We sell automation cells to small factories, where people load and unload machines by hand beside the equipment.
We need a six-axis collaborative robot arm to take over that work, with a plate for slotted tables and a two-cup suction picker.

1. Load: 5 kg at the tool face, picker included, out to 850 mm from the base's turning axis, picking from above, two shifts a day.
2. Motion: 180°/s at every joint, and 360° either way from the stretched-out position. Say where the arm meets itself first.
3. Repeatability: ±0.05 mm.
4. Mass: 25 kg at most for the arm with its cable, without plate and picker, so that one fitter can lift it.
5. Supply: our control box gives 48 V DC and 570 W at most.
6. Safety: ISO 10218-1. If power fails, the arm stops and holds its pose, yet a trapped person can push it away. It must sense forces at the tool.
7. Surroundings: IP54, with no open seams at the joints.
8. Foot: four M8 screws on a 132 mm circle and two 8 mm pins on a 134 mm circle, as on our machine bases.
9. Tables: 8 mm slots with M6 nuts, spaced up to 140 mm apart. The plate may cover 220 x 260 mm.
10. Tool end: ISO 9409-1-50-4-M6, and an eight-pole M8 socket with 24 V. Vacuum of 0.8 bar comes through a 10 mm hose.
11. Service: a joint's electronics can be reached without taking the arm apart.
12. Volume: 6,000 arms a year. Plate and picker are wanted in small lots only.
13. Cost: €6,000 at most to make an arm, without control box.

We build machines, with our own machining and assembly. Our narrowest slitting cutter is 2.5 mm, and two fitters put an arm together with hand tools.

The designer's answer:

**What the shoulder has to hold**

The shoulder sets the size of everything. I choose 425 mm from shoulder to elbow, 392.2 mm from elbow to first wrist, and 99.7 mm on to the tool's axis. Stretched out, the load hangs 917 mm from the shoulder: 5 × 9.81 × 0.917 = 45 Nm. With the arm's own weight I estimate 108 Nm, still to be checked by weighing.

One joint size throughout would be cheapest to tool, but it fails here. Gear and motor weigh about 2.09 kg in the large joint and 0.56 kg in the small one. Large wrists would add 3 × 1.53 kg at 817 mm or more, which is 37 Nm, and the shoulder would hold 145 Nm. Six different joints would be lighter still, but would multiply the castings, boards and spares. I take two sizes, three of each. That makes 18,000 joints of each size a year, and the cost aim depends on it.

**A joint that is also the elbow of a pipe**

Motors in the base with belts would lighten the arm, but belts must cross every joint that turns a full turn, and they stretch. I put motor, gear, brake and electronics into each joint. Its housing is a barrel with a side port: the output leaves at one end, the next piece fits the port, and a cap closes the other end. Upper arm and forearm lie in planes 131 mm apart, which leaves 131 − 43 − 36.5 = 51.5 mm between their tubes.

A planetary gear is cheaper, but one arc minute of backlash moves the tool by 0.27 mm at 917 mm, and the brief allows 0.05 mm. I buy strain wave gears of 101:1 with crossed roller bearings, size 25 and size 14. At 180°/s, or 30 rpm, the motors turn at 3,030 rpm.

The large frameless motor gives 1.4 Nm, so the joint has 1.4 × 101 × 0.8 = 113 Nm continuously and 150 Nm at peak. The small motor could give 24 Nm, but its gear bears 14 Nm on average, so I rate the wrists at 14 Nm and 28 Nm peak. With the picker pointing down, the load puts 49 N × 0.1 m = 4.9 Nm on the first wrist.

**Wires through the middle**

An outside cable loop can't follow a full turn either way. The motor shafts are therefore hollow, and a stainless tube, bonded into the output flange, runs through each to the rear. Power and data wires twist inside it, between a P-clip at each end, so no plug takes the twist. The tube also carries the output's encoder ring to the rear, where one round board reads both output and motor position. Two processors per board compare the readings, and either can cut the drive.

**Stopping, and being pushed**

A friction brake strong enough to hold the joint directly would be large. On the motor shaft, a four-armed steel star and a 7 mm pin are enough. When the solenoid loses power, a spring lifts the pin between the arms. From standstill the joint sinks at most 90° / 101 = 0.9° before an arm meets the pin; at speed it runs on further. Falling at 180°/s, the load alone has 5 × 0.917² × 3.14² / 2 = 20.7 J, which the brake described below takes up over 20.7 / (180 − 108) = 0.29 rad, or 16.5°. The arm's own mass adds to that, and the whole stopping path must be worked out before release.

A rigid star would lock a trapped person in, so it sits between two friction linings. In the large joint they slip at 0.35 × 170 N × 2 × 15.1 mm = 1.8 Nm, or about 180 Nm at the joint. That holds the 108 Nm, and still gives way to roughly 210 N at 850 mm in a level push, plus gear friction. Lifting the stretched arm takes about (180 + 108) / 0.85 = 340 N. At the elbow, 425 mm out, that becomes 680 N, too much for a trapped person. The brakes therefore need a hand release that works without the main supply, which isn't in the model yet.

**Joining the arm with hand tools**

Axial flange screws would need a wider flange and a spanner path round every port. I use V clamps instead: two identical 7075 halves and two M4 screws. The slit is 2.5 mm, as our cutter makes it. At 5 kN a screw, the ring presses inward with 2π × 5 = 31 kN. Through 30° flanks with friction of 0.15 that gives about 20 kN along the axis, less what friction round the ring takes. A large clamp then opens at 20 kN × 45 mm / 2 = 450 Nm at most, the smaller elbow clamp at 350 Nm at most, against 150 Nm. Radial teeth carry the torque, and one square lug allows only one position. The wrists are lighter loaded, so a spigot with eight radial M3 screws does there.

Rubber bands close all these seams. PTFE rings take the rubbing where a joint turns. Foam strips lie behind them at the clamps and rotary seals at the turning joints, and each cap has a gasket.

**Castings, tubes and the rest**

Housings in A380 are die cast, with about 1.5° of draft. Their three hollows open toward output, cap and port, so straight cores draw out. Seats, joint faces and threads are then machined. The elbow piece turns a quarter circle and narrows, which no steel core could leave, so it is gravity die cast in A356 round a sand core.

The arm tubes are drawn 6061 with 3 mm walls and welded end rings. At the bored end of the upper tube, 2.5 mm of wall is left, and 150 Nm give 150,000 × 43 / 572,000 = 11 MPa. The weld beside it governs, as heat softens it and every cycle loads it; its fatigue life isn't shown and has to be worked out.

Caps are moulded in PP, cooling plates stamped, and flanges and shafts turned from 7075. Plate, adapter, manifold and pipe are machined from stock, which suits small lots. The picker's Y piece is two moulded ABS shells, whose moulds will pay back slowly. For small lots it must become a drilled aluminium block, which is heavier, and whose length follows from the cups' spacing.

**Both ends of the arm**

The table plate is 195 x 235 x 20 mm. Its two long slots cross the table's slots, so four M6 screws find any spacing up to 160 mm. The foot has the given holes and seats for the pins, and the cable leaves at its side.

At the tool end, four spokes, 6 mm wide and 7.5 mm high, join the flange to the arm and carry strain gauges. A gap of 0.08 mm closes under overload, before the spokes yield by my estimate. The two cups hold 2 × π × 13.8² mm² × 0.08 N/mm² = 96 N, about twice the load's weight. Held sideways at a friction of 0.5, though, a 4.4 kg part has 48 N against its 43 N, so parts must not be carried sideways yet. Larger cups, set wider apart, must give a twofold margin there with the arm's acceleration counted; their weight comes off the part's. Two 60 mm cups 66 mm apart would have 208 N, but they reach about 32 mm further out each way, and the picker then meets the shoulder and elbow joints sooner as the arm folds. Size and spacing have still to be worked out against the folded arm.

**Order of building**

Each joint is built and run in on the bench: shaft, gear and output from the front, then brake, board and cooling plate from the rear. The fitters clamp foot, large joints and tubes together, screw on the wrists, plug in the wires and fit the caps. For service, a cap comes off with three or four screws. Once plugs, wire clip, the encoder's set screw and posts are undone, output encoder and cooling plate come off, and the board lies beneath.

**Check against the brief**

- **Load and radius:** with the cups on the table, the tool's axis reaches 906 mm, so the radius is met. The load is to be tested, as the shoulder's estimated 108 Nm leaves only 5 Nm of continuous rating. A 4.4 kg part held sideways puts 4.4 × 9.81 × 0.368 = 16 Nm on a wrist, more than its continuous 14 Nm, and the picker's own weight comes on top; a shorter picker or a lighter part must bring that under the rating first. The cups' grip sideways misses its twofold margin. Life in two shifts a day isn't shown: for gears, twisting wires and brake linings it must be calculated from the buyer's working cycle.
- **Speed:** not shown yet. At 180°/s the motors need 40 V of the 48 V before any loss in their windings, and that loss under load has yet to be added. At peak torque the speed isn't met. One large joint would then draw 150 × 3.14 / 0.8 = 589 W, over the 570 W limit, so the controller must share out power.
- **Range:** missed at the elbow, and with the picker fitted at the other joints too. Bearings and inner wires are laid out for 360° either way, but the folded forearm meets the rest of the arm with the elbow at about 160°, and the vacuum hose tied along the outside can't follow a whole turn. Over a table, its top also stops the shoulder short of a full turn, as with any arm of this kind. I ask the buyer: is about 160° enough at the elbow? And is less than a full turn enough with the picker on, or may an electric vacuum pump at the tool take up part of the 5 kg? It would need a check valve, so that no part drops when the power is cut, and its current must be checked against the socket's 0.6 A.
- **Repeatability:** to be tested.
- **Mass:** met, 20.6 kg with cable.
- **Supply:** 48 V is met; the 570 W limit rests on the controller, as above.
- **Safety:** the push by hand is missed near the elbow until the brakes have their hand release. ISO 10218-1 and the force sensing are to be tested. The brake star is my main worry: caught at full speed, a ring of hardened spring steel would come close to its yield, at about 1,500 MPa, by my estimate. The star is therefore maraging steel, aged after cutting, which yields at about 1,950 MPa. It is 2% heavier and 8% less stiff, so the same catch gives √(1.02 × 0.92) = 0.97 of the stress, and about a quarter of the yield stays in hand. A wider ring would only pass the blow on to the arms. First samples get power cuts at full speed. The solenoid's pull is also an estimate.
- **IP54 and closed seams:** every seam at the joints is covered; the rating is to be tested. The foot's floor has sealant round its edge, under its screw heads and over its three thread ends, as rubber in between would leave the cable's earth only three screws to reach the foot.
- **Foot, tool face, socket and hose:** met, with four M8 screws on 132 mm and two 8 mm pins on 134 mm, four M6 threads on 50 mm round a 31.5 mm pilot, an eight-pole M8 socket with 24 V, and a fitting for 10 mm hose.
- **Table:** met, 195 x 235 mm, with slot spacings up to 160 mm.
- **Service:** met, though the vacuum hose is tied to four of the six caps and must be freed first.
- **Volume:** to be tested on the line; the cast, moulded and stamped parts suit 6,000 a year. Small lots are missed for the picker, as its Y piece needs moulds.
- **Cost:** not costed; parts and hours must be priced against the €6,000 before release. Two joint sizes, die-cast housings and identical clamp halves serve it.

The model that follows has neither the brakes' hand release, the larger cups nor the drilled Y piece, and no vacuum pump at the tool until the buyer has answered on the range. Cups and Y piece hold up only the picker's release, but the hand release holds up the arm's.

design.py (build123d, millimetres) builds the pieces and their assembly, and ends with product, the parts list, where each made piece names the folder of its shop programs. Its other words: bodies: what moves as one, the first standing still; joins: how the copies of a body hold; joints: a tree, each at 0 in the pose drawn; stops: copies that meet at the end of a range; couples: gears, screws, belts and cables; followers: pushed along until they touch; springs: their two ends; cables: drawn only; order: each copy with the way it comes from, and how far; show: about six seconds of the product at work; stands: false if it is held, hung or bolted down; mounted: what a wall, door or bench holds; carries: the load of its use; yearly: how many are made in a year; spec: the ratings, loads, sizes and flows of such a product; drives: what moves each axis; tools: tool points with their payload; unit: two parts of one bought reducer or screw; tolerances: datums, sizes and fits that matter, by piece. Part 1 of 4:

FILE: design.py
"""Six-axis collaborative arm, 5 kg at 850 mm, on a table plate, with a twin suction tool."""
from functools import cache
from itertools import accumulate
from math import atan2, cos, degrees, hypot, radians, sin, tan
from operator import mul
from types import SimpleNamespace

from build123d import *


# ---------------------------------------------------------------- axes
SHOULDER_HEIGHT = 162.5  # mounting face to J2
SHOULDER_OFFSET = 138  # J1 to the upper tube
UPPER_ARM = 425  # J2 to J3
ELBOW_OFFSET = 131  # upper tube back to the forearm tube
FOREARM = 392.2  # J3 to J4
WRIST_1_OFFSET = 133.3 - (SHOULDER_OFFSET - ELBOW_OFFSET)  # forearm tube to J5
WRIST_2_OFFSET = 99.7  # J4 to J6
FLANGE_OFFSET = 99.6  # J5 to the tool face
AXES = ("base", "shoulder", "elbow", "wrist 1", "wrist 2", "wrist 3")
POSE = (-95, 151, -85, 160, -90, 159)  # each link's frame against the one before
ZERO = (-90, 270, 180, 90, 180, 0)  # the same at the controller's zero, where the arm is stretched out level
RATIO = 101

# ---------------------------------------------------------------- threads and fits
PITCH = {2: 0.4, 3: 0.5, 4: 0.7, 5: 0.8, 6: 1, 8: 1.25}
CLEAR = {2: 2.4, 3: 3.4, 4: 4.5, 5: 5.5, 6: 6.6, 8: 9}
HEAD_D = {2: 3.8, 3: 5.5, 4: 7, 5: 8.5, 6: 10, 8: 13}  # ISO 4762
KEY = {2: 1.5, 3: 2.5, 4: 3, 5: 4, 6: 5, 8: 6}
FINE = 1.5  # pitch of the gland's and the pipe's threads
M3_DEPTH = 7  # of blind M3 threads
G14_D, G14_PITCH, G14_CORE = 13.16, 1.337, 11.8  # ISO 228 G1/4
SLIP = 0.02  # off the radius of a pilot
CLOSE, TIGHT = 0.005, 0.02  # off and onto the radius of the pilots that centre a gear and its cam
GLUE = 0.03  # gap of a bonded seat
DOWEL_TIGHT, DOWEL_SLIP = 0.03, 0.02  # off and onto the diameter of a dowel's hole
RELIEF, RELIEF_W, AIR_CORD, AIR_CORD_GAP = 1.2, 3, 2, 1.5  # each thread of the suction line has an O-ring in its relief
K5 = 0.005  # onto the radius of a bearing seat
LEAD = 0.4  # lead-in chamfer
EDGE_BREAK = 0.3  # of the milled edges that a hand meets
DRAFT_ANGLE = 1.5
DRAFT = tan(radians(DRAFT_ANGLE))

# ---------------------------------------------------------------- joint modules
# A module's origin is where its two axes cross: the cap looks along +z, the output along -z, the side port along +x.
RIM_TILT = 18
GEAR_SEAT = -18  # shoulder under the gear plate
STATOR_FRONT = -17
GASKET_T, GASKET_SQUEEZE = 2, 0.7  # self-adhesive closed-cell foam
CAP_WALL, CAP_LIP, CAP_LIP_H, CAP_RECESS_D = 2.2, 2, 3.2, 7
CAP_PAD_H, CAP_PAD_DRAFT = 0.6, 1  # of the rib and the pad on a small cap's tall side
CAP_SOCKET_D, CAP_SOCKET_DEPTH = 6.7, 1.8  # over each post
CAP_CLEAR, CAP_RUNOUT = 0.5, 4  # a leaning wall is relieved inside, round board and cooling plate
BOARD_T, COOLER_T = 1.6, 2
POSTS = (15, 5, 13)  # standoff under the board, spacer under the cooling plate, post under the cap
POST_AF, POST_STUD, POST_STUD_THREAD, POST_DEPTH, STANDOFF_STUD = 5.5, 13.5, 7, 10.6, 6
POST_SPOT_D, POST_SPOT_DEPTH = 8, 0.5  # the standoffs' seats are measured from the turned end face
SHIM_T = 0.5  # under each standoff: ring and chip are measured, and 0 to 1 in steps of 0.05 sets the motor encoder's gap within 0.05
HUB_FLANGE, LINING_T, STAR_T, PRESSURE_T, WAVE_H, RETAINER_T = 3.1, 0.5, 1.5, 0.8, 1.2, 1  # the brake's clutch, from the top
CLUTCH_W, CLUTCH_PLAY, RETAINER_GROOVE, TAB_SLOT = 3, 0.15, 0.4, 3
STAR_ARMS, STAR_ROOT_W, STAR_TIP_W, STAR_ROOT_BLEND, STAR_TIP_BLEND = 4, 4.5, 2.3, 4, 0.75
BRAKE_ANGLE, BRAKE_STROKE, BRAKE_CLEAR = 120, 3, 1
PIN_D, PIN_LENGTH, PIN_POCKET_D, PIN_BOSS_D, PIN_VENT_D = 7, 9, 5, 11, 2
SPRING = SimpleNamespace(wire=0.35, outer=4.7, coils=6, free=14, fitted=7.7)  # 0.9 N with the brake on, 1.7 N off
SOLENOID = SimpleNamespace(d=15, h=16, nose=8, pitch=0.75, plunger=6, rod=2)
RING_T, READER_GAP, MOTOR_READER = 1.6, 0.4, (5, 5, 0.9)
READER_ANGLE, READER_PITCH = 270, 11
SET_SCREW_ANGLES, SET_SCREW_SEAT_D, SET_SCREW_OUT = (205, 145), 1.5, 2.5  # each cone point sits in a cross hole
TUBE_SCREW_DEPTH, TUBE_KEYWAY = 2.5, 1  # a slot leads the encoder hub's cone point from the tube's end to its hole
SNAP_LAND, SNAP_PLAY = 1.8, 0.05  # of the snap ring over the fixed bearing's outer ring
TUBE_SEAL_T, TUBE_STOP, BEARING_FLANGE, PRELOAD_WAVES = 3, 2.3, 0.8, 4
WIRE_BUSH_WALL, WIRE_BUSH_H, WIRE_BUSH_SEAT = 2, 2.5, 1.5
P_CLIP_W, P_CLIP_WALL, P_CLIP_TAB, P_CLIP_REACH = 6, 1.4, 1.6, 6.5  # one holds the bus wires at each end of their twisting length
P_CLIP_ANGLE, P_CLIP_POST, P_CLIP_STUD, P_CLIP_THREAD = 200, 12, 3, 5.2


def module_size(**given):
    """A size of joint, with the levels that follow from its given sizes."""
    s = SimpleNamespace(**given)
    s.front = -s.out + s.band / 2 + 0.3  # the housing's end
    s.gear_back = GEAR_SEAT - s.plate_t
    s.gear_face = s.gear_back - s.gear_length
    s.cam_back = s.gear_face + s.spline_t
    s.seal_r, s.seal_stop = s.gear_r + 1, s.front + 1 + s.seal_t
    s.plate_r = s.gear_r - 0.2
    s.snap_z = GEAR_SEAT - SNAP_LAND - s.snap[1]
    s.front_bearing_z = s.snap_z - s.front_bearing[2]
    s.stator_back = STATOR_FRONT + s.stator_length
    s.bulkhead = s.stator_back + s.winding_gap
    s.deck = s.bulkhead + s.bulkhead_t
    s.rear_stop = s.bulkhead + s.rear_bearing[2] + WAVE_H
    s.lip = s.rear_stop + s.lip_t
    s.post_seat = s.lip - 2.5
    s.post_z = s.post_seat + SHIM_T
    s.board_z = s.post_z + POSTS[0]
    s.board_top = s.board_z + BOARD_T
    s.ring_z = s.board_z - MOTOR_READER[2] - READER_GAP - RING_T
    s.hub_z, s.hub_r = s.lip + 0.5, s.sleeve_d / 2 + CLUTCH_W
    s.star_z = s.ring_z - HUB_FLANGE - LINING_T - STAR_T
    s.pressure_z = s.star_z - LINING_T - PRESSURE_T
    s.retainer_z = s.pressure_z - WAVE_H - RETAINER_T
    s.pin_r, s.rod_r = s.star_r - 0.5, s.star_r + SOLENOID.rod / 2 + 0.7
    s.pin_z = s.star_z - BRAKE_CLEAR - PIN_LENGTH
    s.pin_seat, s.boss_top = s.pin_z - 1, s.star_z - 0.6
    s.cooler_z = s.board_top + POSTS[1]
    s.cooler_top = s.cooler_z + COOLER_T
    s.cap_seat = s.cooler_top + POSTS[2] + CAP_WALL
    s.disc_z = s.cooler_top + BEARING_FLANGE + 0.7
    s.tube_start, s.tube_end = s.gear_face - s.flange_t + TUBE_STOP, s.disc_z + 7.5
    s.tube_r = s.tube_bearing[0] / 2
    s.reader_r = s.output_ring[1] / 2 + 4.9
    s.rear_anchor, s.front_anchor = s.output_ring[1] / 2 + 3.5, s.wire_bend + 2 + P_CLIP_W / 2  # from the axis to the P-clips
    s.gear_thread = s.bolt + 4.5
    s.cam_thread = s.cam_bolt_length - s.cam_web + 0.8
    return s


LARGE = module_size(
    name="Large", rated=113, peak=150, r=58, port_r=56.5, out=70, band=13, rim=39, blend=8, post_r=50.5, post_angles=(45, 135, 225, 315),
    cap_top=67.5, cap_dome=3, cap_shoulder=13, cap_draft=5, cap_lean=3, cap_screw=12, cap_pads=(),
    # size 25 strain wave gear with its crossed roller bearing
    gear_r=55, spline_r=42.5, flex_r=31.8, gear_length=34, spline_t=10, flex_t=3, plate_t=5, flange_t=8, land_r=45, seal_t=7,
    bolt=4, gear_bolts=12, gear_bolt_r=51, gear_bolt_start=15, gear_bolt_length=35, flange_bolts=16, flange_bolt_r=38.5, flange_bolt_length=25,
    # motor and shaft
    stator_r=45, stator_length=27, winding=5, winding_gap=1, rotor_r=30, rotor_bore_r=14, front_bearing=(30, 42, 7), rear_bearing=(25, 37, 7), clip=(28.6, 1.5),
    cam_bore_r=11.5, collar_r=19, cam_bolt=3, cam_bolt_r=15, cam_bolt_length=12, cam_web=6.5, nose=3.5, tail_r=12, shaft_bore_r=9.5, tube_bearing=(17, 23, 4), tube_bore_r=7.6,
    # the fixed bearing's outer ring: its light press, which in a JS7 band makes a K7 seat, and its snap ring's groove diameter, thickness and width
    bearing_press=0.005, snap=(43.2, 1.5, 2.3),
    # inside of the casting; the way of the motor's leads passes their plug
    sleeve_r=48, bulkhead_t=4, lip_t=1.8, rib_w=7.5, window=(17, 18), lead_way=(37, 9.5, 14),
    # brake, encoders and board
    sleeve_d=27, star_r=28, clutch_newtons=170, waves=4, wave_t=0.45, motor_ring=(26, 55), pole_pairs=64, track_r=24.3, output_ring=(28, 36),
    board_r=54.5, board_flat=46, cooler_flat=18.5, pad=(-36, 18, 30, 4),
    # wiring: where it rises beside the board, diameters of power, data and motor wires, the bus's bends and its P-clip, places of the plugs
    riser=51, wires=(2.2, 1.4, 2), wire_bend=9, p_clip=4, power_plug="Hirose DF63", motor_plug="Hirose DF63",
    plugs={"port power": (36.5, -13.5), "motor": (36.5, 0), "port data": (36.5, 13), "tube power": (25, -23), "tube data": (25, 19), "brake": (24, 27), "encoder": (36.5, -25),
           "wrist power": (36.5, 22)})
SMALL = module_size(
    name="Small", rated=14, peak=28, r=38, port_r=37, out=52, band=8, rim=26, blend=8, post_r=30.5, post_angles=(60, 180, 300),
    cap_top=56, cap_dome=3, cap_shoulder=8.5, cap_draft=1.8, cap_lean=0, cap_screw=6, cap_pads=((180, 1, 47), (149, 14, 35)),  # angle, width, top
    # size 14 strain wave gear with its crossed roller bearing
    gear_r=35, spline_r=25, flex_r=17.8, gear_length=23.5, spline_t=7, flex_t=2, plate_t=3, flange_t=7.5, land_r=27.5, seal_t=5,
    bolt=3, gear_bolts=6, gear_bolt_r=32, gear_bolt_start=0, gear_bolt_length=25, flange_bolts=8, flange_bolt_r=22, flange_bolt_length=20,
    # motor and shaft
    stator_r=25, stator_length=20, winding=3, winding_gap=2, rotor_r=14.5, rotor_bore_r=8, front_bearing=(17, 26, 5), rear_bearing=(15, 24, 5), clip=(16.2, 1),
    cam_bore_r=7, collar_r=11.5, cam_bolt=2, cam_bolt_r=9.2, cam_bolt_length=8, cam_web=4.5, nose=2.2, tail_r=7, shaft_bore_r=5.75, tube_bearing=(10, 15, 4), tube_bore_r=4.45,
    bearing_press=0.005, snap=(26.8, 1.2, 1.75),
    # inside of the casting
    sleeve_r=28, bulkhead_t=3, lip_t=1.3, rib_w=6.5, window=(12, 14), lead_way=(19.4, 6.2, 11),
    # brake, encoders and board
    sleeve_d=17, star_r=19, clutch_newtons=40, waves=3, wave_t=0.25, motor_ring=(16, 29), pole_pairs=32, track_r=11.2, output_ring=(17, 24),
    board_r=34.5, board_flat=28, cooler_flat=11.5, pad=(-20, 12, 19, 4),
    # wiring
    riser=32, wires=(1.4, 1, 1.3), wire_bend=6, p_clip=2.5, power_plug="Molex Nano-Fit", motor_plug="JST XH",
    plugs={"port power": (21.5, -10), "motor": (22.5, 0), "port data": (22.5, 10), "tube power": (14, -7.5), "tube data": (15.5, 6), "brake": (15.5, 16.5), "encoder": (15.5, -16.5)})
SIZES = {"Large": LARGE, "Small": SMALL}
LARGE_PORT = SHOULDER_OFFSET - LARGE.out
SHORT_PORT = WRIST_2_OFFSET - SMALL.out
LONG_PORT = WRIST_1_OFFSET - SMALL.out
# pitch, length past the pins, depth, the body's middle off the pins, mated height
PLUGS = {"Hirose DF63": (3.96, 4.7, 8, 0, 17.5), "Molex Nano-Fit": (2.5, 3.4, 6.3, 1.4, 15.6), "JST XH": (2.5, 4.9, 5.75, 0.5, 9.8), "JST PH": (2, 3.9, 4.5, 0.5, 8),
         "JST ZH": (1.5, 3, 3.5, 0.45, 5.6), "JST SH": (1, 3, 4.3, 0, 3), "JST SH upright": (1, 3, 2.9, 0, 6.3)}
DF63_HOLE, DF63_PEG = 1.8, (3.25, -1.5, 1.6)  # the peg's hole from pin 1, and its diameter

# ---------------------------------------------------------------- connections under the bands
CLAMP_R, ELBOW_CLAMP_R = 57, 47
RIDGE, NECK, BORE = 9.5, 12, 14.5  # below the clamp's outer radius
CLAMP_W, CLAMP_GAP = 11.6, 2.5
CLAMP_BOLT, CLAMP_BOLT_IN, CLAMP_BOLT_SEAT, CLAMP_SINK_D, CLAMP_SPOT_D = 4, 4.7, 10.5, 7.5, 6  # class 12.9, tightened to 4 Nm: 5 kN
FOAM_W, FOAM_T, FOAM_GAP = 5, 0.8, 0.55  # the strip in the floor of the V, free and squeezed
FLANK = tan(radians(30))  # of teeth and V
RIDGE_HALF = 3
TEETH = {CLAMP_R: 16, ELBOW_CLAMP_R: 12}
TOOTH_BASE, TOOTH_TIP, HOLLOW_FACE = 1.15, 0.55, 0.85  # heights from the clamp's middle
INDEX_W, INDEX_TIP, INDEX_PLAY = 8, 2, 0.3  # a square lug: anywhere but in its slot it holds the ends 2.85 apart, and the V takes only 2.4
SHOULDER = LARGE.band / 2
BAND_T, WEAR_T = 1.2, 0.5
BAND_STRETCH = 0.02
SPIGOT_R, SPIGOT_IN_R, SPIGOT_DEPTH, COLLAR_R, COLLAR_END = 34, 28, 5, 36.7, 3.4  # wrist faces, from the band's middle
WRIST_SCREWS, WRIST_SCREW_Z, WRIST_SCREW_R, WRIST_THREAD = 8, -0.6, 36.4, 7.5

# ---------------------------------------------------------------- table plate, foot, tubes, elbow piece
PLATE, PLATE_CORNER = (195, 235, 20), 2
TABLE_BOLTS = (160, 200)  # they stand at the ends of two slots
SLOT_DEPTH, SLOT_NUT_H = 8.4, 6  # the table's top over the underside of its slot nuts, and their height
FOOT_R, FOOT_RIM, FOOT_BORE_R = 74.5, 21, 50
FOOT_BOLT_R, FOOT_BOLT_D, POCKET_FLOOR, POCKET_NOSE, POCKET_ANGLE = 66, 8.5, 24, 8.3, 48
FOOT_SINK_D, FOOT_SINK_DEPTH = 13.8, 6.5
FOOT_PIN_R, FOOT_PIN_D, FOOT_PIN_DEPTH, FOOT_PIN_SLOT = 67, 8, 9, 2  # one seat is round and one is long
FOOT_TOP = SHOULDER_HEIGHT - LARGE.out
FLOOR_R, FLOOR_T, FLOOR_DEPTH, FLOOR_SCREW_R = 60, 3, 5.5, 55
TERMINAL_AT, TERMINAL_Z, TERMINAL_PITCH, TERMINAL_FLANGE, EARTH_AT = 22, 30, 34, 3, (0, 36)
GLAND_Z, GLAND_SEAT, GLAND_THREAD, GLAND_DEPTH = 17, 71.5, 16, 11  # the gland stands on an open flat, where a spanner reaches it
UPPER_R, FORE_R, FLARE, FLARE_BLEND = 43, 36.5, 13, 5
FLARE_SEAM, WRIST_SEAM = 23, 12  # from the band's middle to the seam of a tube's end ring
TUBE_WALL, TUBE_PILOT, TUBE_PILOT_WALL = 3, 5, 2.5
TUBE_SEAT_CUT, TUBE_SEAT_DEPTH, TUBE_PLAY = 0.5, 6, 0.03  # each tube end is bored 0.5 a side to H8; the pilot's play comes off its radius
FORE_CLAMP = 68  # J3 to the forearm's clamp
ELBOW_CLAMP = ELBOW_OFFSET - LARGE.out
ELBOW_WALL = 4.5
UPPER_LENGTH = UPPER_ARM - 2 * LARGE_PORT
FORE_LENGTH = FOREARM - FORE_CLAMP - SHORT_PORT

# ---------------------------------------------------------------- tool flange and tool; z = 0 is the tool face
TOOL_BAND = FLANGE_OFFSET - SMALL.out
TOOL_R, TOOL_STEP = 37.5, 6.5
ISO_R, ISO_BOLT_R, ISO_PILOT_R, ISO_PIN_D = 31.5, 25, 15.75, 6  # ISO 9409-1-50-4-M6
ISO_PILOT_DEPTH, ISO_THREAD_DEPTH, ISO_PIN_DEPTH, HUB_THREAD_DEPTH = 6.5, 9.5, 7, 8.5
SENSOR_Z, SENSOR_T, SENSOR_R, SENSOR_BOLT_R, SENSOR_HUB_BOLT_R = 18.5, 7.5, 32.5, 28.5, 10
SENSOR_HUB_R, SENSOR_RIM_R, SPOKE_W, SPOKE_BLEND, SPOKE_ANGLES = 15, 25, 6, 2, (45, 135, 225, 315)
SENSOR_SINK_D, SENSOR_SINK_DEPTH = 7.5, 2.5  # of the hub's screws
SENSOR_STEP_AT, SENSOR_STEP_DEPTH = 30, 1.5  # the rim is cut down under the socket
OVERLOAD_GAP = 0.08  # within 0.03, between flange and housing: it shuts at 45 to 100 Nm of tilt, before the spokes yield
GAUGE_R = (SENSOR_HUB_R + SENSOR_RIM_R) / 2
HUB_PIN_D, HUB_PIN_ANGLES, RIM_PIN_D, RIM_PIN_ANGLES, SENSOR_PIN_LENGTH = 4, (45, 135), 3, (120,), 12  # they fit one way only
TOOL_POST_R, TOOL_POST_H, TOOL_POST_ANGLES = 28, 4, (60, 180, 300)
TOOL_BOARD_Z, TOOL_BOARD_R, TOOL_BOARD_FLAT = SENSOR_Z + SENSOR_T + TOOL_POST_H, 32, 23
TOOL_PLUGS, GAUGE_WAY_D, GAUGE_PLUG_R, GAUGE_PLUG_ANGLES = {"bus": (3, 0), "socket": (12, 0)}, 8, 25, (80, 100, 260, 280)
SOCKET_Z, SOCKET_SEAT, SOCKET_SPOT = 29.5, 36.9, 12
ADAPTER_T, MANIFOLD_R, MANIFOLD_STEP, MANIFOLD_END, MANIFOLD_BOLT_R = 12, 26, -34, -47, 20
AIR_Z, AIR_SEAT, AIR_SPOT, AIR_PORTS = -23, 22.5, 19, (0, 60)
GAUGE_PORT, GAUGE_PORT_D, GAUGE_PORT_SEAT, GAUGE_PORT_SPOT = 165, 5, 24, 10
ADAPTER_SINK, MANIFOLD_SINK = (10.5, 8), (7.5, 4.5)  # counterbores
ADAPTER_SLOT, ADAPTER_SLOT_DEPTH = 1, 5.3  # the pilot centres the adapter, so the flange's pin only clocks it, in a radial slot
PIPE_SOCKET = 14  # depth of the threads that take the pipe
TOOL_TURN = 75  # the hose fitting against the socket
PIPE_R, PIPE_BORE_R, PIPE_COLLAR, PIPE_END, PIPE_THREAD = 13.5, 8, -131, -148, 24
PIPE_AF, PIPE_FLAT = 28, 13  # spanner flats on the collar
NUT_AF, NUT_T, NUT_R, NUT_END, NUT_THREAD = 46, 10, 19, -171, 35
Y_NECK_R, Y_LOBE_R, Y_TOP, Y_END, CUP_PITCH = 21, 23.5, -179, -215, 33
Y_SHOULDER, Y_HEEL, Y_WALL, Y_LIP, Y_BOSS_H = 12, 9, 3, 1.5, 10
Y_SEAM = Y_TOP - Y_SHOULDER - 0.5
Y_BLEND = Y_WALL / 2  # where the neck meets the lobes, and the bosses the floor
NIPPLE_H, CUP_H = 9, 44
HOSE_D = 10

UP = (Align.CENTER, Align.CENTER, Align.MIN)
DOWN = (Align.CENTER, Align.CENTER, Align.MAX)
ALONG_X = Rot(0, 90, 0)
FLIP = Rot(180, 0, 0)


# ================================================================ features
def polar(r, angles):
    return [(r * cos(radians(a)), r * sin(radians(a))) for a in angles]


def spaced(count, start=0):
    return [start + 360 * k / count for k in range(count)]


def circle_of(r, angles, z):
    return [Pos(x, y, z) for x, y in polar(r, angles)]


def chamfered(profile):
    """The corners (r, z) of a half section; a third number breaks that corner."""
    points = []
    for k, (r, z, *broken) in enumerate(profile):
        if not broken:
            points.append((r, z))
            continue
        for other in (profile[k - 1], profile[(k + 1) % len(profile)]):
            share = broken[0] / hypot(other[0] - r, other[1] - z)
            points.append((r + (other[0] - r) * share, z + (other[1] - z) * share))
    return points


def section(profile, rounded=False):
    """A half section as a sketch; its marked corners are chamfered, or rounded."""
    with BuildSketch(Plane.XZ) as half:
        with BuildLine():
            Polyline([p[:2] for p in profile] if rounded else chamfered(profile), close=True)
        make_face()
        for r, z, radius in (p for p in profile if rounded and len(p) == 3):
            fillet(half.vertices().sort_by_distance((r, z, 0))[0], radius)
    return half.sketch


def ring(inner, outer, z0, z1, edge=0):
    corners = [(inner, z0), (outer, z0), (outer, z1), (inner, z1)]
    return [(r, z, edge) if edge and r else (r, z) for r, z in corners]


def turned(profile, rounded=False):
    with BuildPart() as body:
        revolve(section(profile, rounded), Axis.Z)
    return body.part


def holes(places, d, depth):
    """Holes that run down from each place."""
    with Locations(*places):
        Cylinder(d / 2, depth, align=DOWN, mode=Mode.SUBTRACT)


def tapped(places, d, depth):
    """Blind threads, drilled two pitches deeper."""
    holes(places, d, depth)
    holes(places, round(d - PITCH[d], 2), depth + 2 * PITCH[d])


def hexagon(across, z0, z1, mode=Mode.ADD):
    with BuildSketch(Plane.XY.offset(z0)) as outline:
        RegularPolygon(across / 2, 6, major_radius=False)
    extrude(outline.sketch, z1 - z0, mode=mode)


def ridge(r, face, way, at=0):
    """The outside of a clamped end, from its face over ridge, flank and neck to the shoulder."""
    steps = [(r - RIDGE, face), (r - RIDGE, RIDGE_HALF), (r - NECK, RIDGE_HALF + (NECK - RIDGE) * FLANK), (r - NECK, SHOULDER)]
    return [(radius, at + way * depth) for radius, depth in steps]


def tooth_half_width(z):
    return (z + TOOTH_BASE) / FLANK


@cache
def tooth_ring(r, tip, play):
    """Radial 30 degree teeth that point to -z; the square lug on +x sets the position."""
    inner, outer = r - BORE, r - RIDGE
    root, point = tooth_half_width(TOOTH_BASE), tooth_half_width(-tip)
    with BuildPart() as body:
        for angle in spaced(TEETH[r]):
            with BuildSketch(Plane(Rot(0, 0, angle) * Plane.YZ.offset(inner - 2).location)):
                if angle:
                    Polygon((root, TOOTH_BASE), (-root, TOOTH_BASE), *([(-point, -tip), (point, -tip)] if point else [(0, -tip)]), align=None)
                else:
                    with Locations((0, TOOTH_BASE)):
                        Rectangle(INDEX_W + play, TOOTH_BASE + INDEX_TIP + play, align=(Align.CENTER, Align.MAX))
            extrude(amount=outer - inner + 3)
        if not play:
            revolve(section(ring(inner, outer, -SHOULDER, SHOULDER)), Axis.Z, mode=Mode.INTERSECT)
    return body.part


def teeth(r):
    return tooth_ring(r, TOOTH_TIP, 0)


def hollows(r):
    return tooth_ring(r, TOOTH_BASE, INDEX_PLAY)


def wrist_screw_places(frame, r=WRIST_SCREW_R):
    return [frame * Rot(0, 0, a) * Pos(r, 0, WRIST_SCREW_Z) * ALONG_X for a in spaced(WRIST_SCREWS, 22.5)]


def countersinks(frame):
    holes(wrist_screw_places(frame), CLEAR[3], 3)
    with Locations(*wrist_screw_places(frame, WRIST_SCREW_R + 0.5)):
        Cone(1.5, 3.3, 1.8, align=DOWN, mode=Mode.SUBTRACT)


def port_frame(port):
    """The middle of the band on a side port, z outward."""
    return Pos(port, 0, 0) * ALONG_X


def rim_plane(s, above=0):
    return Plane(Pos(0, 0, s.rim + above) * Rot(0, -RIM_TILT, 0))


def gear_bolt_angles(s):
    return spaced(s.gear_bolts, s.gear_bolt_start)


def brake_place(s, z):
    return circle_of(s.pin_r, [BRAKE_ANGLE], z)[0]


def solenoid_place(s, z):
    return circle_of(s.rod_r, [BRAKE_ANGLE], z)[0]


def reader_place(s):
    return Rot(0, 0, READER_ANGLE) * Pos(s.reader_r, 0, s.cooler_top)


def motor_reader_at(s):
    return polar(s.track_r, [READER_ANGLE])[0]


def reader_screw_places(s, above=0):
    return [reader_place(s) * Pos(1, side * READER_PITCH / 2, above) for side in (-1, 1)]


def clip_post_place(s):
    return Rot(0, 0, P_CLIP_ANGLE) * Pos(s.rear_anchor, P_CLIP_REACH, s.cooler_top)


def front_clip_place(s):
    return Pos(-s.front_anchor, -P_CLIP_REACH, s.gear_face - s.flange_t) * FLIP


# ================================================================ housings
@cache
def housing_skin(s_name, port, front):
    """Barrel and side port, blended, under the sloping rim."""
    s = SIZES[s_name]
    with BuildPart() as skin:
        Cylinder(s.r, 4 * s.r, rotation=(0, 0, 180))
        with Locations(ALONG_X):
            Cylinder(s.port_r, port + 20, align=UP)
        fillet(skin.edges().filter_by(GeomType.BSPLINE), s.blend)
        split(bisect_by=Plane.XY.offset(front))
        split(bisect_by=Plane.YZ.offset(port - s.band / 2), keep=Keep.BOTTOM)
        split(bisect_by=rim_plane(s), keep=Keep.BOTTOM)
    return skin.part


def motor_room(s):
    """As cast: the rooms of gear, stator and rear bearing"""
    seat, start = s.rear_bearing[1] / 2, s.front - 5
    return turned([(0, start), (s.gear_r - 0.15, start), (s.gear_r - 0.15 - (GEAR_SEAT - start) * DRAFT * 0.9, GEAR_SEAT - 0.5, 1),
                   (s.stator_r - 0.3, GEAR_SEAT - 0.5, 1), (s.stator_r - 1.2, s.bulkhead, 1), (seat - 0.3, s.bulkhead),
                   (seat - 0.7, s.rear_stop - 0.4), (seat - 2, s.rear_stop - 0.4), (seat - 2.2, s.lip), (0, s.lip)], rounded=True)


def rib(width, height):
    """A drafted radial rib, as wide as given at its top."""
    with BuildPart() as body:
        with BuildSketch():
            Rectangle(14 + 2 * height * DRAFT, width + 2 * height * DRAFT)
        extrude(amount=height, taper=DRAFT_ANGLE)
    return body.part


def wire_room(s):
    """As cast: the room round the stator's sleeve and over the bulkhead, with ribs for the screws"""
    top, floor, deck, hub = s.rim + s.r * tan(radians(RIM_TILT)) + 2, GEAR_SEAT + 4, s.deck, s.rear_bearing[1] / 2 + 3.5
    wall = s.r - 2.4
    with BuildPart() as room:
        revolve(section([(0, s.lip), (hub, s.lip, 1), (hub + 0.3, deck, 1), (s.sleeve_r, deck, 1.5), (s.sleeve_r + (deck - floor) * DRAFT, floor, 1.5),
                         (wall - (top - floor) * DRAFT * 0.8, floor, 1.5), (wall, top), (0, top)], rounded=True), Axis.Z)
        for high, tall in ((s.post_seat + POST_SPOT_DEPTH, True), (GEAR_SEAT + 3.5 * s.bolt + 1, False)):
            with Locations(*[Rot(0, 0, a) * Pos(s.sleeve_r + 5, 0, floor - 1) for a in gear_bolt_angles(s) if (a in s.post_angles) == tall]):
                add(rib(s.rib_w, high - floor + 1), mode=Mode.SUBTRACT)
        with Locations(brake_place(s, s.boss_top)):  # the cored boss that guides the brake pin
            height, depth = s.boss_top - deck + 1, s.boss_top - s.pin_seat - 0.5
            Cone(PIN_BOSS_D / 2 + height * DRAFT, PIN_BOSS_D / 2, height, align=DOWN, mode=Mode.SUBTRACT)
            Cone(PIN_D / 2 - 0.4 - depth * DRAFT, PIN_D / 2 - 0.4, depth, align=DOWN)
        with BuildSketch(Plane.XY.offset(s.bulkhead)):
            with Locations((s.lead_way[0], 0)):
                RectangleRounded(*s.lead_way[1:], 1.5)
        extrude(amount=s.bulkhead_t + 1.5, taper=-DRAFT_ANGLE)
    return room.part


def port_room(s, port):
    """As cast: the side port's hollow up to the barrel, and the window for the wires"""
    mouth, end = (CLAMP_R - BORE - 0.3 if s is LARGE else SPIGOT_R - 0.8), port + 8
    with BuildPart() as room:
        add(ALONG_X * turned([(0, 0), (mouth - end * DRAFT, 0), (mouth, end), (0, end)]))
        if s is LARGE:  # a pocket round the clamp's neck keeps the walls even
            add(ALONG_X * turned([(48.3, 33, 1.2), (53.9, 33, 1.2), (54.4, end), (47.8, end)], rounded=True))
        Cylinder(s.r, 4 * s.r, rotation=(0, 0, 180), mode=Mode.SUBTRACT)
        with Locations(Pos(s.sleeve_r + 1.2, 0, s.window[0]) * ALONG_X):
            Cone(s.window[1] - 0.8, s.window[1], s.r - s.sleeve_r, align=UP)
    return room.part


def housing_bores(s):
    """The turned seats, each with its shoulder: seal, gear, gear plate and stator; and the one in which the rear bearing slides."""
    seat, stop, step = s.rear_bearing[1] / 2 + 0.015, s.stator_back - s.winding, s.gear_back + 0.3
    return ([(s.seal_r + LEAD, s.front), (s.seal_r, s.front + 1), (s.seal_r, s.seal_stop), (s.gear_r + 0.3, s.seal_stop), (s.gear_r, s.seal_stop + 0.8), (s.gear_r, step),
             (s.plate_r, step + 0.5), (s.plate_r, GEAR_SEAT), (s.stator_r + 0.6, GEAR_SEAT), (s.stator_r, GEAR_SEAT + 0.6), (s.stator_r, stop)],
            [(seat + LEAD, s.bulkhead), (seat, s.bulkhead + LEAD), (seat, s.rear_stop)])


def hollow_end(r, depth=SHOULDER):
    """The half section of a clamped end that takes the teeth."""
    return [(r - BORE, -depth), (r - BORE, HOLLOW_FACE), *ridge(r, -HOLLOW_FACE, -1)]


def collar_end():
    """The half section of the collar that takes a wrist's spigot."""
    return [(SPIGOT_R, -SMALL.band / 2), (SPIGOT_R, COLLAR_END, LEAD), (COLLAR_R, COLLAR_END), (COLLAR_R, -SMALL.band / 2)]


def housing(s, port):
    mouth = port_frame(port)
    with BuildPart() as body:
        add(housing_skin(s.name, port, s.front))
        for room in (motor_room(s), wire_room(s), port_room(s, port)):
            add(room, mode=Mode.SUBTRACT)
        for bore in housing_bores(s):
            revolve(section([(0, bore[0][1]), *bore, (0, bore[-1][1])]), Axis.Z, mode=Mode.SUBTRACT)
        if s is LARGE:
            holes([mouth], 2 * (CLAMP_R - BORE), SHOULDER + 0.5)
            add(mouth * turned(hollow_end(CLAMP_R)))
            add(mouth * hollows(CLAMP_R), mode=Mode.SUBTRACT)
        else:
            holes([mouth], 2 * SPIGOT_R, SPIGOT_DEPTH)
            add(mouth * turned(collar_end()))
            countersinks(mouth)
        tapped([p * FLIP for p in circle_of(s.gear_bolt_r, gear_bolt_angles(s), GEAR_SEAT)], s.bolt, s.gear_thread)
        tapped(circle_of(s.post_r, s.post_angles, s.post_seat), 3, M3_DEPTH)
        holes(circle_of(s.post_r, s.post_angles, s.post_seat + 1), POST_SPOT_D, 1)
        for d, floor in ((PIN_D, s.pin_seat + 0.6), (PIN_D - 0.2, s.pin_seat), (PIN_VENT_D, s.bulkhead - 1)):
            holes([brake_place(s, s.boss_top)], d, s.boss_top - floor)
        with Locations(brake_place(s, s.boss_top)):
            Cone(PIN_D / 2, PIN_D / 2 + 0.3, 0.3, align=DOWN, mode=Mode.SUBTRACT)
    return body.part


def make_large_housing():
    return housing(LARGE, LARGE_PORT)


def make_wrist_housing():
    return housing(SMALL, SHORT_PORT)


def make_long_wrist_housing():
    return housing(SMALL, LONG_PORT)


# ================================================================ caps
CAP_LIFT = GASKET_T - GASKET_SQUEEZE


def crown(s, inset):
    """A cap's drafted wall, round shoulder and dome, leaning a little with the rim."""
    waist, slope = s.rim + CAP_LIP_H, tan(radians(s.cap_draft))
    r, top, low = s.r + 0.5 - inset, s.cap_top - waist - inset, -s.r / 2
    corner = (r - (top - s.cap_dome) * slope, top - s.cap_dome)
    with BuildPart() as body:
        with BuildSketch(Plane.XZ) as half:
            with BuildLine():
                Polyline((0, top), (0, low), (r - low * slope, low), corner)
                TangentArc((0, top), corner, tangent=(1, 0))
            make_face()
            fillet(half.vertices().sort_by_distance((*corner, 0))[0], s.cap_shoulder - inset)
        revolve(axis=Axis.Z)
    return Pos(s.r * tan(radians(RIM_TILT)) * slope, 0, waist) * Rot(0, -s.cap_lean, 0) * body.part


def recess(reach):
    """The drafted pocket of a cap screw, which runs out through the shoulder."""
    with BuildPart() as body:
        with BuildSketch(Plane.XY.offset(14)):
            with Locations((reach / 2, 0)):
                SlotCenterToCenter(reach, CAP_RECESS_D + 1.4)
        extrude(amount=-14, taper=3)
    return body.part


def cap_pad(s, angle, width, top):
    """A raised strip on the wall, from the lip upward."""
    with BuildPart() as pad:
        with BuildSketch(Plane(Rot(0, 0, angle) * Pos(s.r, 0, top))):
            Rectangle(8, width)
        extrude(amount=-top, taper=-CAP_PAD_DRAFT)
        add(crown(s, -CAP_PAD_H), mode=Mode.INTERSECT)
    return pad.part


def cap_skin(s):
    """Crown and lip, with rib, pad and the recesses of the screws."""
    with BuildPart() as skin:
        with Locations((s.r * tan(radians(RIM_TILT)) * DRAFT, 0, s.rim)):
            Cone(s.r + CAP_LIP + s.r * DRAFT, s.r + CAP_LIP - s.r * DRAFT, 2 * s.r)
        split(bisect_by=rim_plane(s, CAP_LIFT + CAP_LIP_H), keep=Keep.BOTTOM)
        fillet(skin.faces().filter_by(GeomType.PLANE).sort_by(Axis.Z)[-1].edges(), 1)
        add(crown(s, 0))
        for pad in s.cap_pads:
            add(cap_pad(s, *pad))
        split(bisect_by=rim_plane(s, CAP_LIFT))
        for angle in s.post_angles:
            with Locations(Rot(0, 0, angle) * Pos(s.post_r, 0, s.cap_seat)):
                add(recess(10 if s.rim + s.r * cos(radians(angle)) * tan(radians(RIM_TILT)) + 6 < s.cap_seat else 0.5), mode=Mode.SUBTRACT)
    return skin.part


def cap_room(s):
    """The inside of a cap, with a boss under each recess and a socket that pilots it on the post"""
    with BuildPart() as room:
        add(crown(s, CAP_WALL))
        clear, top = s.board_r + CAP_CLEAR, s.cooler_top + CAP_CLEAR
        add(turned([(0, 0), (clear + top * DRAFT, 0), (clear, top), (s.board_r - CAP_CLEAR, top + CAP_RUNOUT), (0, top + CAP_RUNOUT)]))
        for angle in s.post_angles:
            with BuildSketch(Plane(Rot(0, 0, angle) * Pos(s.post_r + 5, 0, s.cap_seat - CAP_WALL + 16))):
                SlotCenterToCenter(10, CAP_RECESS_D + 5)
            extrude(amount=-16, taper=3, mode=Mode.SUBTRACT)
        with Locations(*circle_of(s.post_r, s.post_angles, s.cap_seat - CAP_WALL)):
            r = CAP_SOCKET_D / 2
            add(turned([(r, 0), (r + 0.4, -CAP_SOCKET_DEPTH), (r + 1.5, -CAP_SOCKET_DEPTH), (r + 1.6, 0)]), mode=Mode.SUBTRACT)
    return room.part


def cap(s):
    with BuildPart() as body:
        add(cap_skin(s))
        add(cap_room(s), mode=Mode.SUBTRACT)
        holes(circle_of(s.post_r, s.post_angles, s.cap_seat), CLEAR[3], CAP_WALL)
    return body.part


def make_large_cap():
    return cap(LARGE)


def make_small_cap():
    return cap(SMALL)


def gasket_axes(s):
    """Half axes of the gasket's outline and of its hole."""
    return [(r / cos(radians(RIM_TILT)), r) for r in (s.r + 0.8, s.r - 2.5)]


def gasket(s):
    outline, hole = gasket_axes(s)
    with BuildPart() as body:
        with BuildSketch():
            Ellipse(*outline)
            Ellipse(*hole, mode=Mode.SUBTRACT)
        extrude(amount=GASKET_T)
    return body.part


def make_large_gasket():
    return gasket(LARGE)


def make_small_gasket():
    return gasket(SMALL)


# ================================================================ drive train
def output_flange_profile(s):
    floor, skirt, mid = s.gear_face - s.flange_t, s.gear_face + 2.5, -s.out
    if s is LARGE:
        end = [(CLAMP_R - BORE, floor), (CLAMP_R - BORE, mid + TOOTH_BASE), *ridge(CLAMP_R, TOOTH_BASE, 1, mid)[:3]]
    else:
        end = [(SPIGOT_IN_R, floor), (SPIGOT_IN_R, mid - SPIGOT_DEPTH, LEAD), (SPIGOT_R - SLIP, mid - SPIGOT_DEPTH, 0.6),
               (SPIGOT_R - SLIP, mid + COLLAR_END, LEAD), (s.land_r, mid + COLLAR_END)]
    bush = [(s.tube_bore_r, floor + WIRE_BUSH_SEAT), (wire_bush_r(s), floor + WIRE_BUSH_SEAT), (wire_bush_r(s), floor, 0.3)]
    return [*bush, *end, (s.land_r, skirt, 0.8), (s.spline_r, skirt, LEAD), (s.spline_r, s.gear_face),
            (s.tube_r + GLUE, s.gear_face, 0.3), (s.tube_r + GLUE, s.tube_start), (s.tube_bore_r, s.tube_start)]


def flange_bolt_places(s, z):
    return circle_of(s.flange_bolt_r, spaced(s.flange_bolts), z)


def output_flange(s):
    with BuildPart() as body:
        revolve(section(output_flange_profile(s)), Axis.Z)
        holes(flange_bolt_places(s, s.gear_face), CLEAR[s.bolt], s.flange_t)
        tapped([front_clip_place(s)], 3, P_CLIP_THREAD)
        if s is LARGE:
            add(Pos(0, 0, -s.out) * teeth(CLAMP_R))
        else:
            tapped(wrist_screw_places(Pos(0, 0, -s.out), SPIGOT_R), 3, WRIST_THREAD)
    return body.part


def make_large_output_flange():
    return output_flange(LARGE)


def make_small_output_flange():
    return output_flange(SMALL)


def wire_tube_profile(s, stock=0):
    """Its ground outside carries seal, bearing and encoder hub."""
    r = s.tube_r + K5 + stock
    return [(s.tube_bore_r, s.tube_start), (r, s.tube_start, 0.2 + stock), (r, s.tube_end, 0.3 + stock), (s.tube_bore_r, s.tube_end)]


def tube_screw_places(s, r):
    return [Pos(r, 0, s.tube_end - TUBE_SCREW_DEPTH) * ALONG_X]


def shaft_screw_places(s, r):
    return [Rot(0, 0, a) * Pos(r, 0, s.ring_z - HUB_FLANGE / 2) * ALONG_X for a in SET_SCREW_ANGLES]


def wire_tube(s):
    """The encoder hub comes with its cone point 0.2 into its bore, so that it only goes on along the slot; the point is then tightened into the hole."""
    with BuildPart() as body:
        revolve(section(wire_tube_profile(s)), Axis.Z)
        holes(tube_screw_places(s, s.tube_r + 1), SET_SCREW_SEAT_D, 3)
        with Locations((s.tube_r, 0, s.tube_end)):
            Box(4, TUBE_KEYWAY, TUBE_SCREW_DEPTH, align=DOWN, mode=Mode.SUBTRACT)
    return body.part


def make_large_wire_tube():
    return wire_tube(LARGE)


def make_small_wire_tube():
    return wire_tube(SMALL)


def motor_shaft_profile(s):
    nose, collar, end = s.cam_back - s.nose, s.cam_back + 3.5 * s.cam_bolt, s.ring_z + 1
    front, rear, rotor, tail = s.front_bearing[0] / 2 + K5, s.rear_bearing[0] / 2 + K5, s.rotor_bore_r - GLUE, s.tail_r - SLIP
    shoulder, groove, rotor_z = s.front_bearing[0] / 2 + 1.2, s.snap_z + s.clip[1] + 0.1, STATOR_FRONT + s.winding
    return [(s.shaft_bore_r, nose, 0.3), (s.cam_bore_r, nose, LEAD), (s.cam_bore_r, s.cam_back), (s.collar_r, s.cam_back, 0.3),
            (s.collar_r, collar, 0.3), (shoulder, collar), (shoulder, s.front_bearing_z), (front, s.front_bearing_z),
            (front, s.snap_z), (s.clip[0] / 2, s.snap_z), (s.clip[0] / 2, groove), (front, groove), (front, rotor_z, 0.3),
            (rotor, rotor_z), (rotor, s.bulkhead), (rear, s.bulkhead), (rear, s.hub_z), (tail, s.hub_z), (tail, end, LEAD), (s.shaft_bore_r, end, 0.3)]


def cam_bolt_places(s, z):
    return [p * FLIP for p in circle_of(s.cam_bolt_r, spaced(4, 45), z)]


def motor_shaft(s):
    with BuildPart() as body:
        revolve(section(motor_shaft_profile(s)), Axis.Z)
        tapped(cam_bolt_places(s, s.cam_back), s.cam_bolt, s.cam_thread)
        holes(shaft_screw_places(s, s.tail_r), SET_SCREW_SEAT_D, 4)
    return body.part


def make_large_motor_shaft():
    return motor_shaft(LARGE)


def make_small_motor_shaft():
    return motor_shaft(SMALL)


def snap_groove(s):
    return ring((s.front_bearing[1] - s.bearing_press) / 2, s.snap[0] / 2, s.snap_z + s.snap[1] + SNAP_PLAY, s.snap_z - SNAP_PLAY)


def gear_plate_profile(s):
    seat, lip, nose, rim = snap_groove(s)[0][0], s.collar_r + 0.4, s.front_bearing_z - 2.5, s.plate_r + TIGHT
    return [(lip, nose, 0.3), (seat + 3.5, nose, LEAD), (seat + 3.5, s.gear_back), (rim, s.gear_back, 0.3), (rim, GEAR_SEAT, 0.5),
            (seat, GEAR_SEAT, LEAD), *snap_groove(s), (seat, s.front_bearing_z), (lip, s.front_bearing_z)]


def gear_bolt_places(s, z):
    return circle_of(s.gear_bolt_r, gear_bolt_angles(s), z)


def gear_plate(s):
    """It shuts the grease in and holds the shaft's fixed bearing between a lip and a snap ring. Both are pressed in, so that the cam runs on the gear's axis."""
    with BuildPart() as body:
        revolve(section(gear_plate_profile(s)), Axis.Z)
        holes(gear_bolt_places(s, GEAR_SEAT), CLEAR[s.bolt], s.plate_t)
    return body.part


def make_large_gear_plate():
    return gear_plate(LARGE)


def make_small_gear_plate():
    return gear_plate(SMALL)


# ================================================================ brake, encoders, board
def brake_hub_profile(s):
    """The clutch is built on its sleeve, under the flange; the motor's encoder ring lies on top."""
    sleeve, flange, pilot, top = s.sleeve_d / 2, s.ring_z - HUB_FLANGE, s.motor_ring[0] / 2 - GLUE, s.ring_z + 1.2
    groove, low, high = sleeve - RETAINER_GROOVE, s.retainer_z, s.retainer_z + RETAINER_T + 0.1
    return [(s.tail_r, s.hub_z, 0.2), (sleeve, s.hub_z, 0.3), (sleeve, low), (groove, low), (groove, high), (sleeve, high), (sleeve, flange),
            (s.hub_r, flange), (s.hub_r, s.ring_z), (pilot, s.ring_z), (pilot, top, 0.3), (s.tail_r, top)]


def tab_slot_depth(s):
    return s.star_z - 0.2 - s.hub_z


def brake_hub(s):
    with BuildPart() as body:
        revolve(section(brake_hub_profile(s)), Axis.Z)
        with Locations((0, 0, s.hub_z)):
            Box(2 * s.hub_r, TAB_SLOT, tab_slot_depth(s), align=UP, mode=Mode.SUBTRACT)
        holes(shaft_screw_places(s, s.hub_r), 2, 6)
    return body.part


def make_large_brake_hub():
    return brake_hub(LARGE)


def make_small_brake_hub():
    return brake_hub(SMALL)


def clutch_bore_r(s):
    return s.sleeve_d / 2 + CLUTCH_PLAY


def pressure_ring(s):
    """It passes the spring's force to the lower lining; two tabs key it to the hub."""
    with BuildPart() as body:
        with BuildSketch() as outline:
            Circle(s.hub_r)
            Circle(clutch_bore_r(s), mode=Mode.SUBTRACT)
            with PolarLocations(s.tail_r + 1.2, 2):
                Rectangle(2, TAB_SLOT - 0.2)
            fillet(outline.vertices().filter_by(lambda corner: abs(corner.Y) > 1), 0.4)
        extrude(amount=PRESSURE_T)
    return body.part


def make_large_pressure_ring():
    return pressure_ring(LARGE)


def make_small_pressure_ring():
    return pressure_ring(SMALL)


def brake_star(s):
    """When the pin catches an arm, the star slips between its two sprung linings: at 1.8 Nm in the large joints and 0.28 Nm in the small.

    Only its own energy meets the pin, at full speed 0.08 J and 0.025 J, and the tapered arm takes that as a spring.
    """
    root = s.hub_r - 1
    with BuildPart() as body:
        with BuildSketch() as outline:
            Circle(s.hub_r)
            with PolarLocations(0, STAR_ARMS, BRAKE_ANGLE + 180 / STAR_ARMS):
                Polygon((root, -STAR_ROOT_W / 2), (s.star_r, -STAR_TIP_W / 2), (s.star_r, STAR_TIP_W / 2), (root, STAR_ROOT_W / 2), align=None)
            fillet(outline.vertices().filter_by(lambda corner: abs(hypot(corner.X, corner.Y) - s.hub_r) < 0.01 and abs(corner.Y) > 0.01), STAR_ROOT_BLEND)
            fillet(outline.vertices().filter_by(lambda corner: hypot(corner.X, corner.Y) > s.star_r), STAR_TIP_BLEND)
            Circle(clutch_bore_r(s), mode=Mode.SUBTRACT)
        extrude(amount=STAR_T)
    return body.part


def make_large_brake_star():
    return brake_star(LARGE)


def make_small_brake_star():
    return brake_star(SMALL)


def brake_pin_profile(stock=0):
    """A hollow piston, guided by the housing alone. The solenoid's rod only bears on it; when that lets go, the spring inside lifts it between the star's arms."""
    r, pocket = PIN_D / 2 - 0.03 + stock, SPRING.fitted - 1
    return [(0, pocket), (PIN_POCKET_D / 2, pocket), (PIN_POCKET_D / 2, 0), (r, 0, 0.3), (r, PIN_LENGTH, 0.1 + stock), (0, PIN_LENGTH)]


def make_brake_pin():
    return turned(brake_pin_profile())

def make_brake_spring():
    return turned(ring(SPRING.outer / 2 - SPRING.wire, SPRING.outer / 2, 0, SPRING.fitted))


def wire_bush_r(s):
    return round(2 * s.tube_bore_r) / 2 + WIRE_BUSH_WALL


def wire_bush_places(s):
    return [Pos(0, 0, s.tube_end), Pos(0, 0, s.gear_face - s.flange_t + WIRE_BUSH_SEAT) * FLIP]


def encoder_hub_profile(s):
    """The bush in its mouth stops on the wire tube's end and keeps the twisting wires off that edge."""
    pilot, rim, bore, top = s.output_ring[0] / 2 - GLUE, s.output_ring[1] / 2, s.tube_r + K5 + SLIP, s.tube_end + WIRE_BUSH_SEAT
    return [(bore, s.disc_z, 0.3), (rim, s.disc_z), (rim, s.disc_z + 1.2), (pilot, s.disc_z + 1.2), (pilot, top, 0.3), (wire_bush_r(s), top, 0.3), (wire_bush_r(s), s.tube_end), (bore, s.tube_end)]


def encoder_hub(s):
    with BuildPart() as body:
        revolve(section(encoder_hub_profile(s)), Axis.Z)
        holes(tube_screw_places(s, s.output_ring[0] / 2), 2, 7)
    return body.part


def make_large_encoder_hub():
    return encoder_hub(LARGE)


def make_small_encoder_hub():
    return encoder_hub(SMALL)


def cooling_plate_outline(s):
    """A disc, cut back over the plugs, with an ear to each standoff there."""
    x, y = polar(s.post_r, s.post_angles)[0]
    with BuildSketch() as outline:
        Circle(s.board_r)
        with Locations((s.cooler_flat + s.r, 0)):
            Rectangle(2 * s.r, 2 * (y - 4.2), mode=Mode.SUBTRACT)
        with Locations((x + 5 + s.r, 0)):
            Rectangle(2 * s.r, 2 * s.r, mode=Mode.SUBTRACT)
        fillet(outline.vertices(), 1.5)
    return outline.sketch


def cooling_plate(s):
    """Its bearing centres it on the wire tube before the posts are tightened."""
    with BuildPart() as body:
        extrude(cooling_plate_outline(s), COOLER_T)
        level = Pos(0, 0, COOLER_T - s.cooler_top)
        holes([Pos(0, 0, COOLER_T)], s.tube_bearing[1] - 2 * K5, COOLER_T)
        holes(circle_of(s.post_r, s.post_angles, COOLER_T), CLEAR[3], COOLER_T)
        holes([solenoid_place(s, COOLER_T)], SOLENOID.nose, COOLER_T)
        holes([level * p for p in reader_screw_places(s)], 2, COOLER_T)
        holes([level * clip_post_place(s)], 3, COOLER_T)
    return body.part


def make_large_cooling_plate():
    return cooling_plate(LARGE)


def make_small_cooling_plate():
    return cooling_plate(SMALL)


def cap_post_profile():
    corner = POST_AF / 2 / cos(radians(30)) + 0.1
    return [(0, -POST_STUD), (1.5, -POST_STUD, LEAD), (1.5, 0), (corner, 0), (corner, POSTS[2]), (0, POSTS[2])]


def make_cap_post():
    """Its stud clamps cooling plate, spacer and board to the standoff; its top takes a cap screw."""
    with BuildPart() as body:
        revolve(section(cap_post_profile()), Axis.Z)
        hexagon(POST_AF, -POST_STUD, POSTS[2], Mode.INTERSECT)
        tapped([Pos(0, 0, POSTS[2])], 3, POST_DEPTH)
    return body.part


def drive_board_holes(s):
    """(x, y, diameter) of the standoffs' holes, and of the ways of wire tube and solenoid rod."""
    return [(x, y, 3.2) for x, y in polar(s.post_r, s.post_angles)], [(0, 0, 2 * s.tube_r + 3), (*polar(s.rod_r, [BRAKE_ANGLE])[0], SOLENOID.rod + 1.5)]


def plug_series(s, use):
    """No plug fits a socket of another kind of line."""
    return {"port power": s.power_plug, "tube power": s.power_plug, "wrist power": SMALL.power_plug, "motor": s.motor_plug, "brake": "JST ZH"}.get(use, "JST PH")


def pole(s, use, k, count):
    """Where wire k of a plug enters it."""
    pitch, *_, height = PLUGS[plug_series(s, use)]
    return s.plugs[use][0], s.plugs[use][1] + pitch * (k - (count - 1) / 2), s.board_top + height


def board(r, flat, drilled):
    with BuildPart() as body:
        with BuildSketch():
            Circle(r)
            with Locations((flat + r, 0)):
                Rectangle(2 * r, 2 * r, mode=Mode.SUBTRACT)
            for x, y, d in drilled:
                with Locations((x, y)):
                    Circle(d / 2, mode=Mode.SUBTRACT)
        extrude(amount=BOARD_T)
    return body.part


def make_large_drive_board():
    pins = []
    for use, count in (("port power", 2), ("tube power", 2), ("motor", 3)):
        x, y, _ = pole(LARGE, use, 0, count)
        pins += [(x + DF63_PEG[0], y + DF63_PEG[1], DF63_PEG[2]), *((*pole(LARGE, use, k, count)[:2], DF63_HOLE) for k in range(count))]
    return board(LARGE.board_r, LARGE.board_flat, sum(drive_board_holes(LARGE), pins))


def make_small_drive_board():
    return board(SMALL.board_r, SMALL.board_flat, sum(drive_board_holes(SMALL), []))


# ================================================================ clamps and bands
def clamp_profile(r):
    inner, bottom, half = r - NECK + 0.4, r - RIDGE + FOAM_GAP, CLAMP_W / 2
    mouth, floor = RIDGE_HALF + (r - RIDGE - inner) * FLANK, RIDGE_HALF - FOAM_GAP * FLANK
    return [(inner, -half), (r, -half), (r, half, LEAD), (inner, half, 0.3), (inner, mouth), (bottom, floor), (bottom, -floor), (inner, -mouth)]


def clamp_bolt_place(r):
    return Pos(r - CLAMP_BOLT_IN, CLAMP_BOLT_SEAT, 0) * Rot(-90, 0, 0)


def clamp_thread_place(r):
    return Rot(0, 180, 0) * clamp_bolt_place(r)


def clamp_half(r):
    """Half of a V clamp: counterbored for a screw's head at one end and tapped at the other, so that two make a pair"""
    with BuildPart() as body:
        revolve(section(clamp_profile(r)), Axis.Z)
        split(bisect_by=Plane.ZX.offset(CLAMP_GAP / 2))
        for place, d, sink in ((clamp_bolt_place(r), CLEAR[CLAMP_BOLT], CLAMP_SINK_D), (clamp_thread_place(r), CLAMP_BOLT, CLAMP_SPOT_D)):
            holes([place], d, CLAMP_BOLT_SEAT)
            holes([place * FLIP], sink, r)
        with Locations((-r, CLAMP_BOLT_SEAT)):  # the flat over the thread runs out, and leaves no feather edge
            Box(2 * CLAMP_BOLT_IN, r, CLAMP_SPOT_D, align=(Align.CENTER, Align.MIN, Align.CENTER), mode=Mode.SUBTRACT)
    return body.part


def make_clamp_half():
    return clamp_half(CLAMP_R)


def make_elbow_clamp_half():
    return clamp_half(ELBOW_CLAMP_R)


def clamp_seal_r(r):
    return r - RIDGE + FOAM_GAP - FOAM_T


def clamp_seal(r):
    """A strip of foam that lies over the toothed seam"""
    with BuildPart() as body:
        revolve(section(ring(clamp_seal_r(r), clamp_seal_r(r) + FOAM_T, -FOAM_W / 2, FOAM_W / 2)), Axis.Z, 180)
    return body.part


def make_clamp_seal():
    return clamp_seal(CLAMP_R)


def make_elbow_clamp_seal():
    return clamp_seal(ELBOW_CLAMP_R)


def band(r, width):
    """It is stretched over the connection and the wear ring; it has its bore as moulded and its outside as fitted"""
    bore, edge = round(r * (1 - BAND_STRETCH) - 0.05, 1), width / 2
    return turned([(bore, 0.1 - edge), (r + BAND_T, -edge, 0.5), (r + BAND_T, edge, 0.5), (bore, edge - 0.1)], rounded=True)


def make_large_band():
    return band(CLAMP_R, LARGE.band)


def make_elbow_band():
    return band(ELBOW_CLAMP_R, LARGE.band)


def make_small_band():
    return band(COLLAR_R, SMALL.band)


def wear_ring_radii(s):
    """It is captive on the output flange's neck, between the housing and what turns, with 0.4 of play or more"""
    return s.land_r + 0.1, (CLAMP_R if s is LARGE else COLLAR_R) - 0.1


def make_large_wear_ring():
    return turned(ring(*wear_ring_radii(LARGE), 0, WEAR_T))


def make_small_wear_ring():
    return turned(ring(*wear_ring_radii(SMALL), 0, WEAR_T))


# ================================================================ table plate, foot, tubes, elbow piece
def table_bolt_places(z):
    return [Pos(i * TABLE_BOLTS[0] / 2, j * TABLE_BOLTS[1] / 2, z) for i, j in ((-1, -1), (1, -1), (1, 1), (-1, 1))]


def foot_bolt_places(z):
    return circle_of(FOOT_BOLT_R, spaced(4, 45), z)


def foot_pin_places(z):
    return circle_of(FOOT_PIN_R, (90, 270), z)


def make_table_plate():
    with BuildPart() as body:
        Box(*PLATE, align=UP)
        chamfer(body.edges().filter_by(Axis.Z), PLATE_CORNER)
        with BuildSketch():
            with GridLocations(0, TABLE_BOLTS[1], 1, 2):
                SlotCenterToCenter(TABLE_BOLTS[0], CLEAR[6])
        extrude(amount=PLATE[2], mode=Mode.SUBTRACT)
        holes(foot_bolt_places(PLATE[2]), 8, PLATE[2])
        holes(foot_pin_places(PLATE[2]), FOOT_PIN_D - DOWEL_TIGHT, PLATE[2])
    return body.part
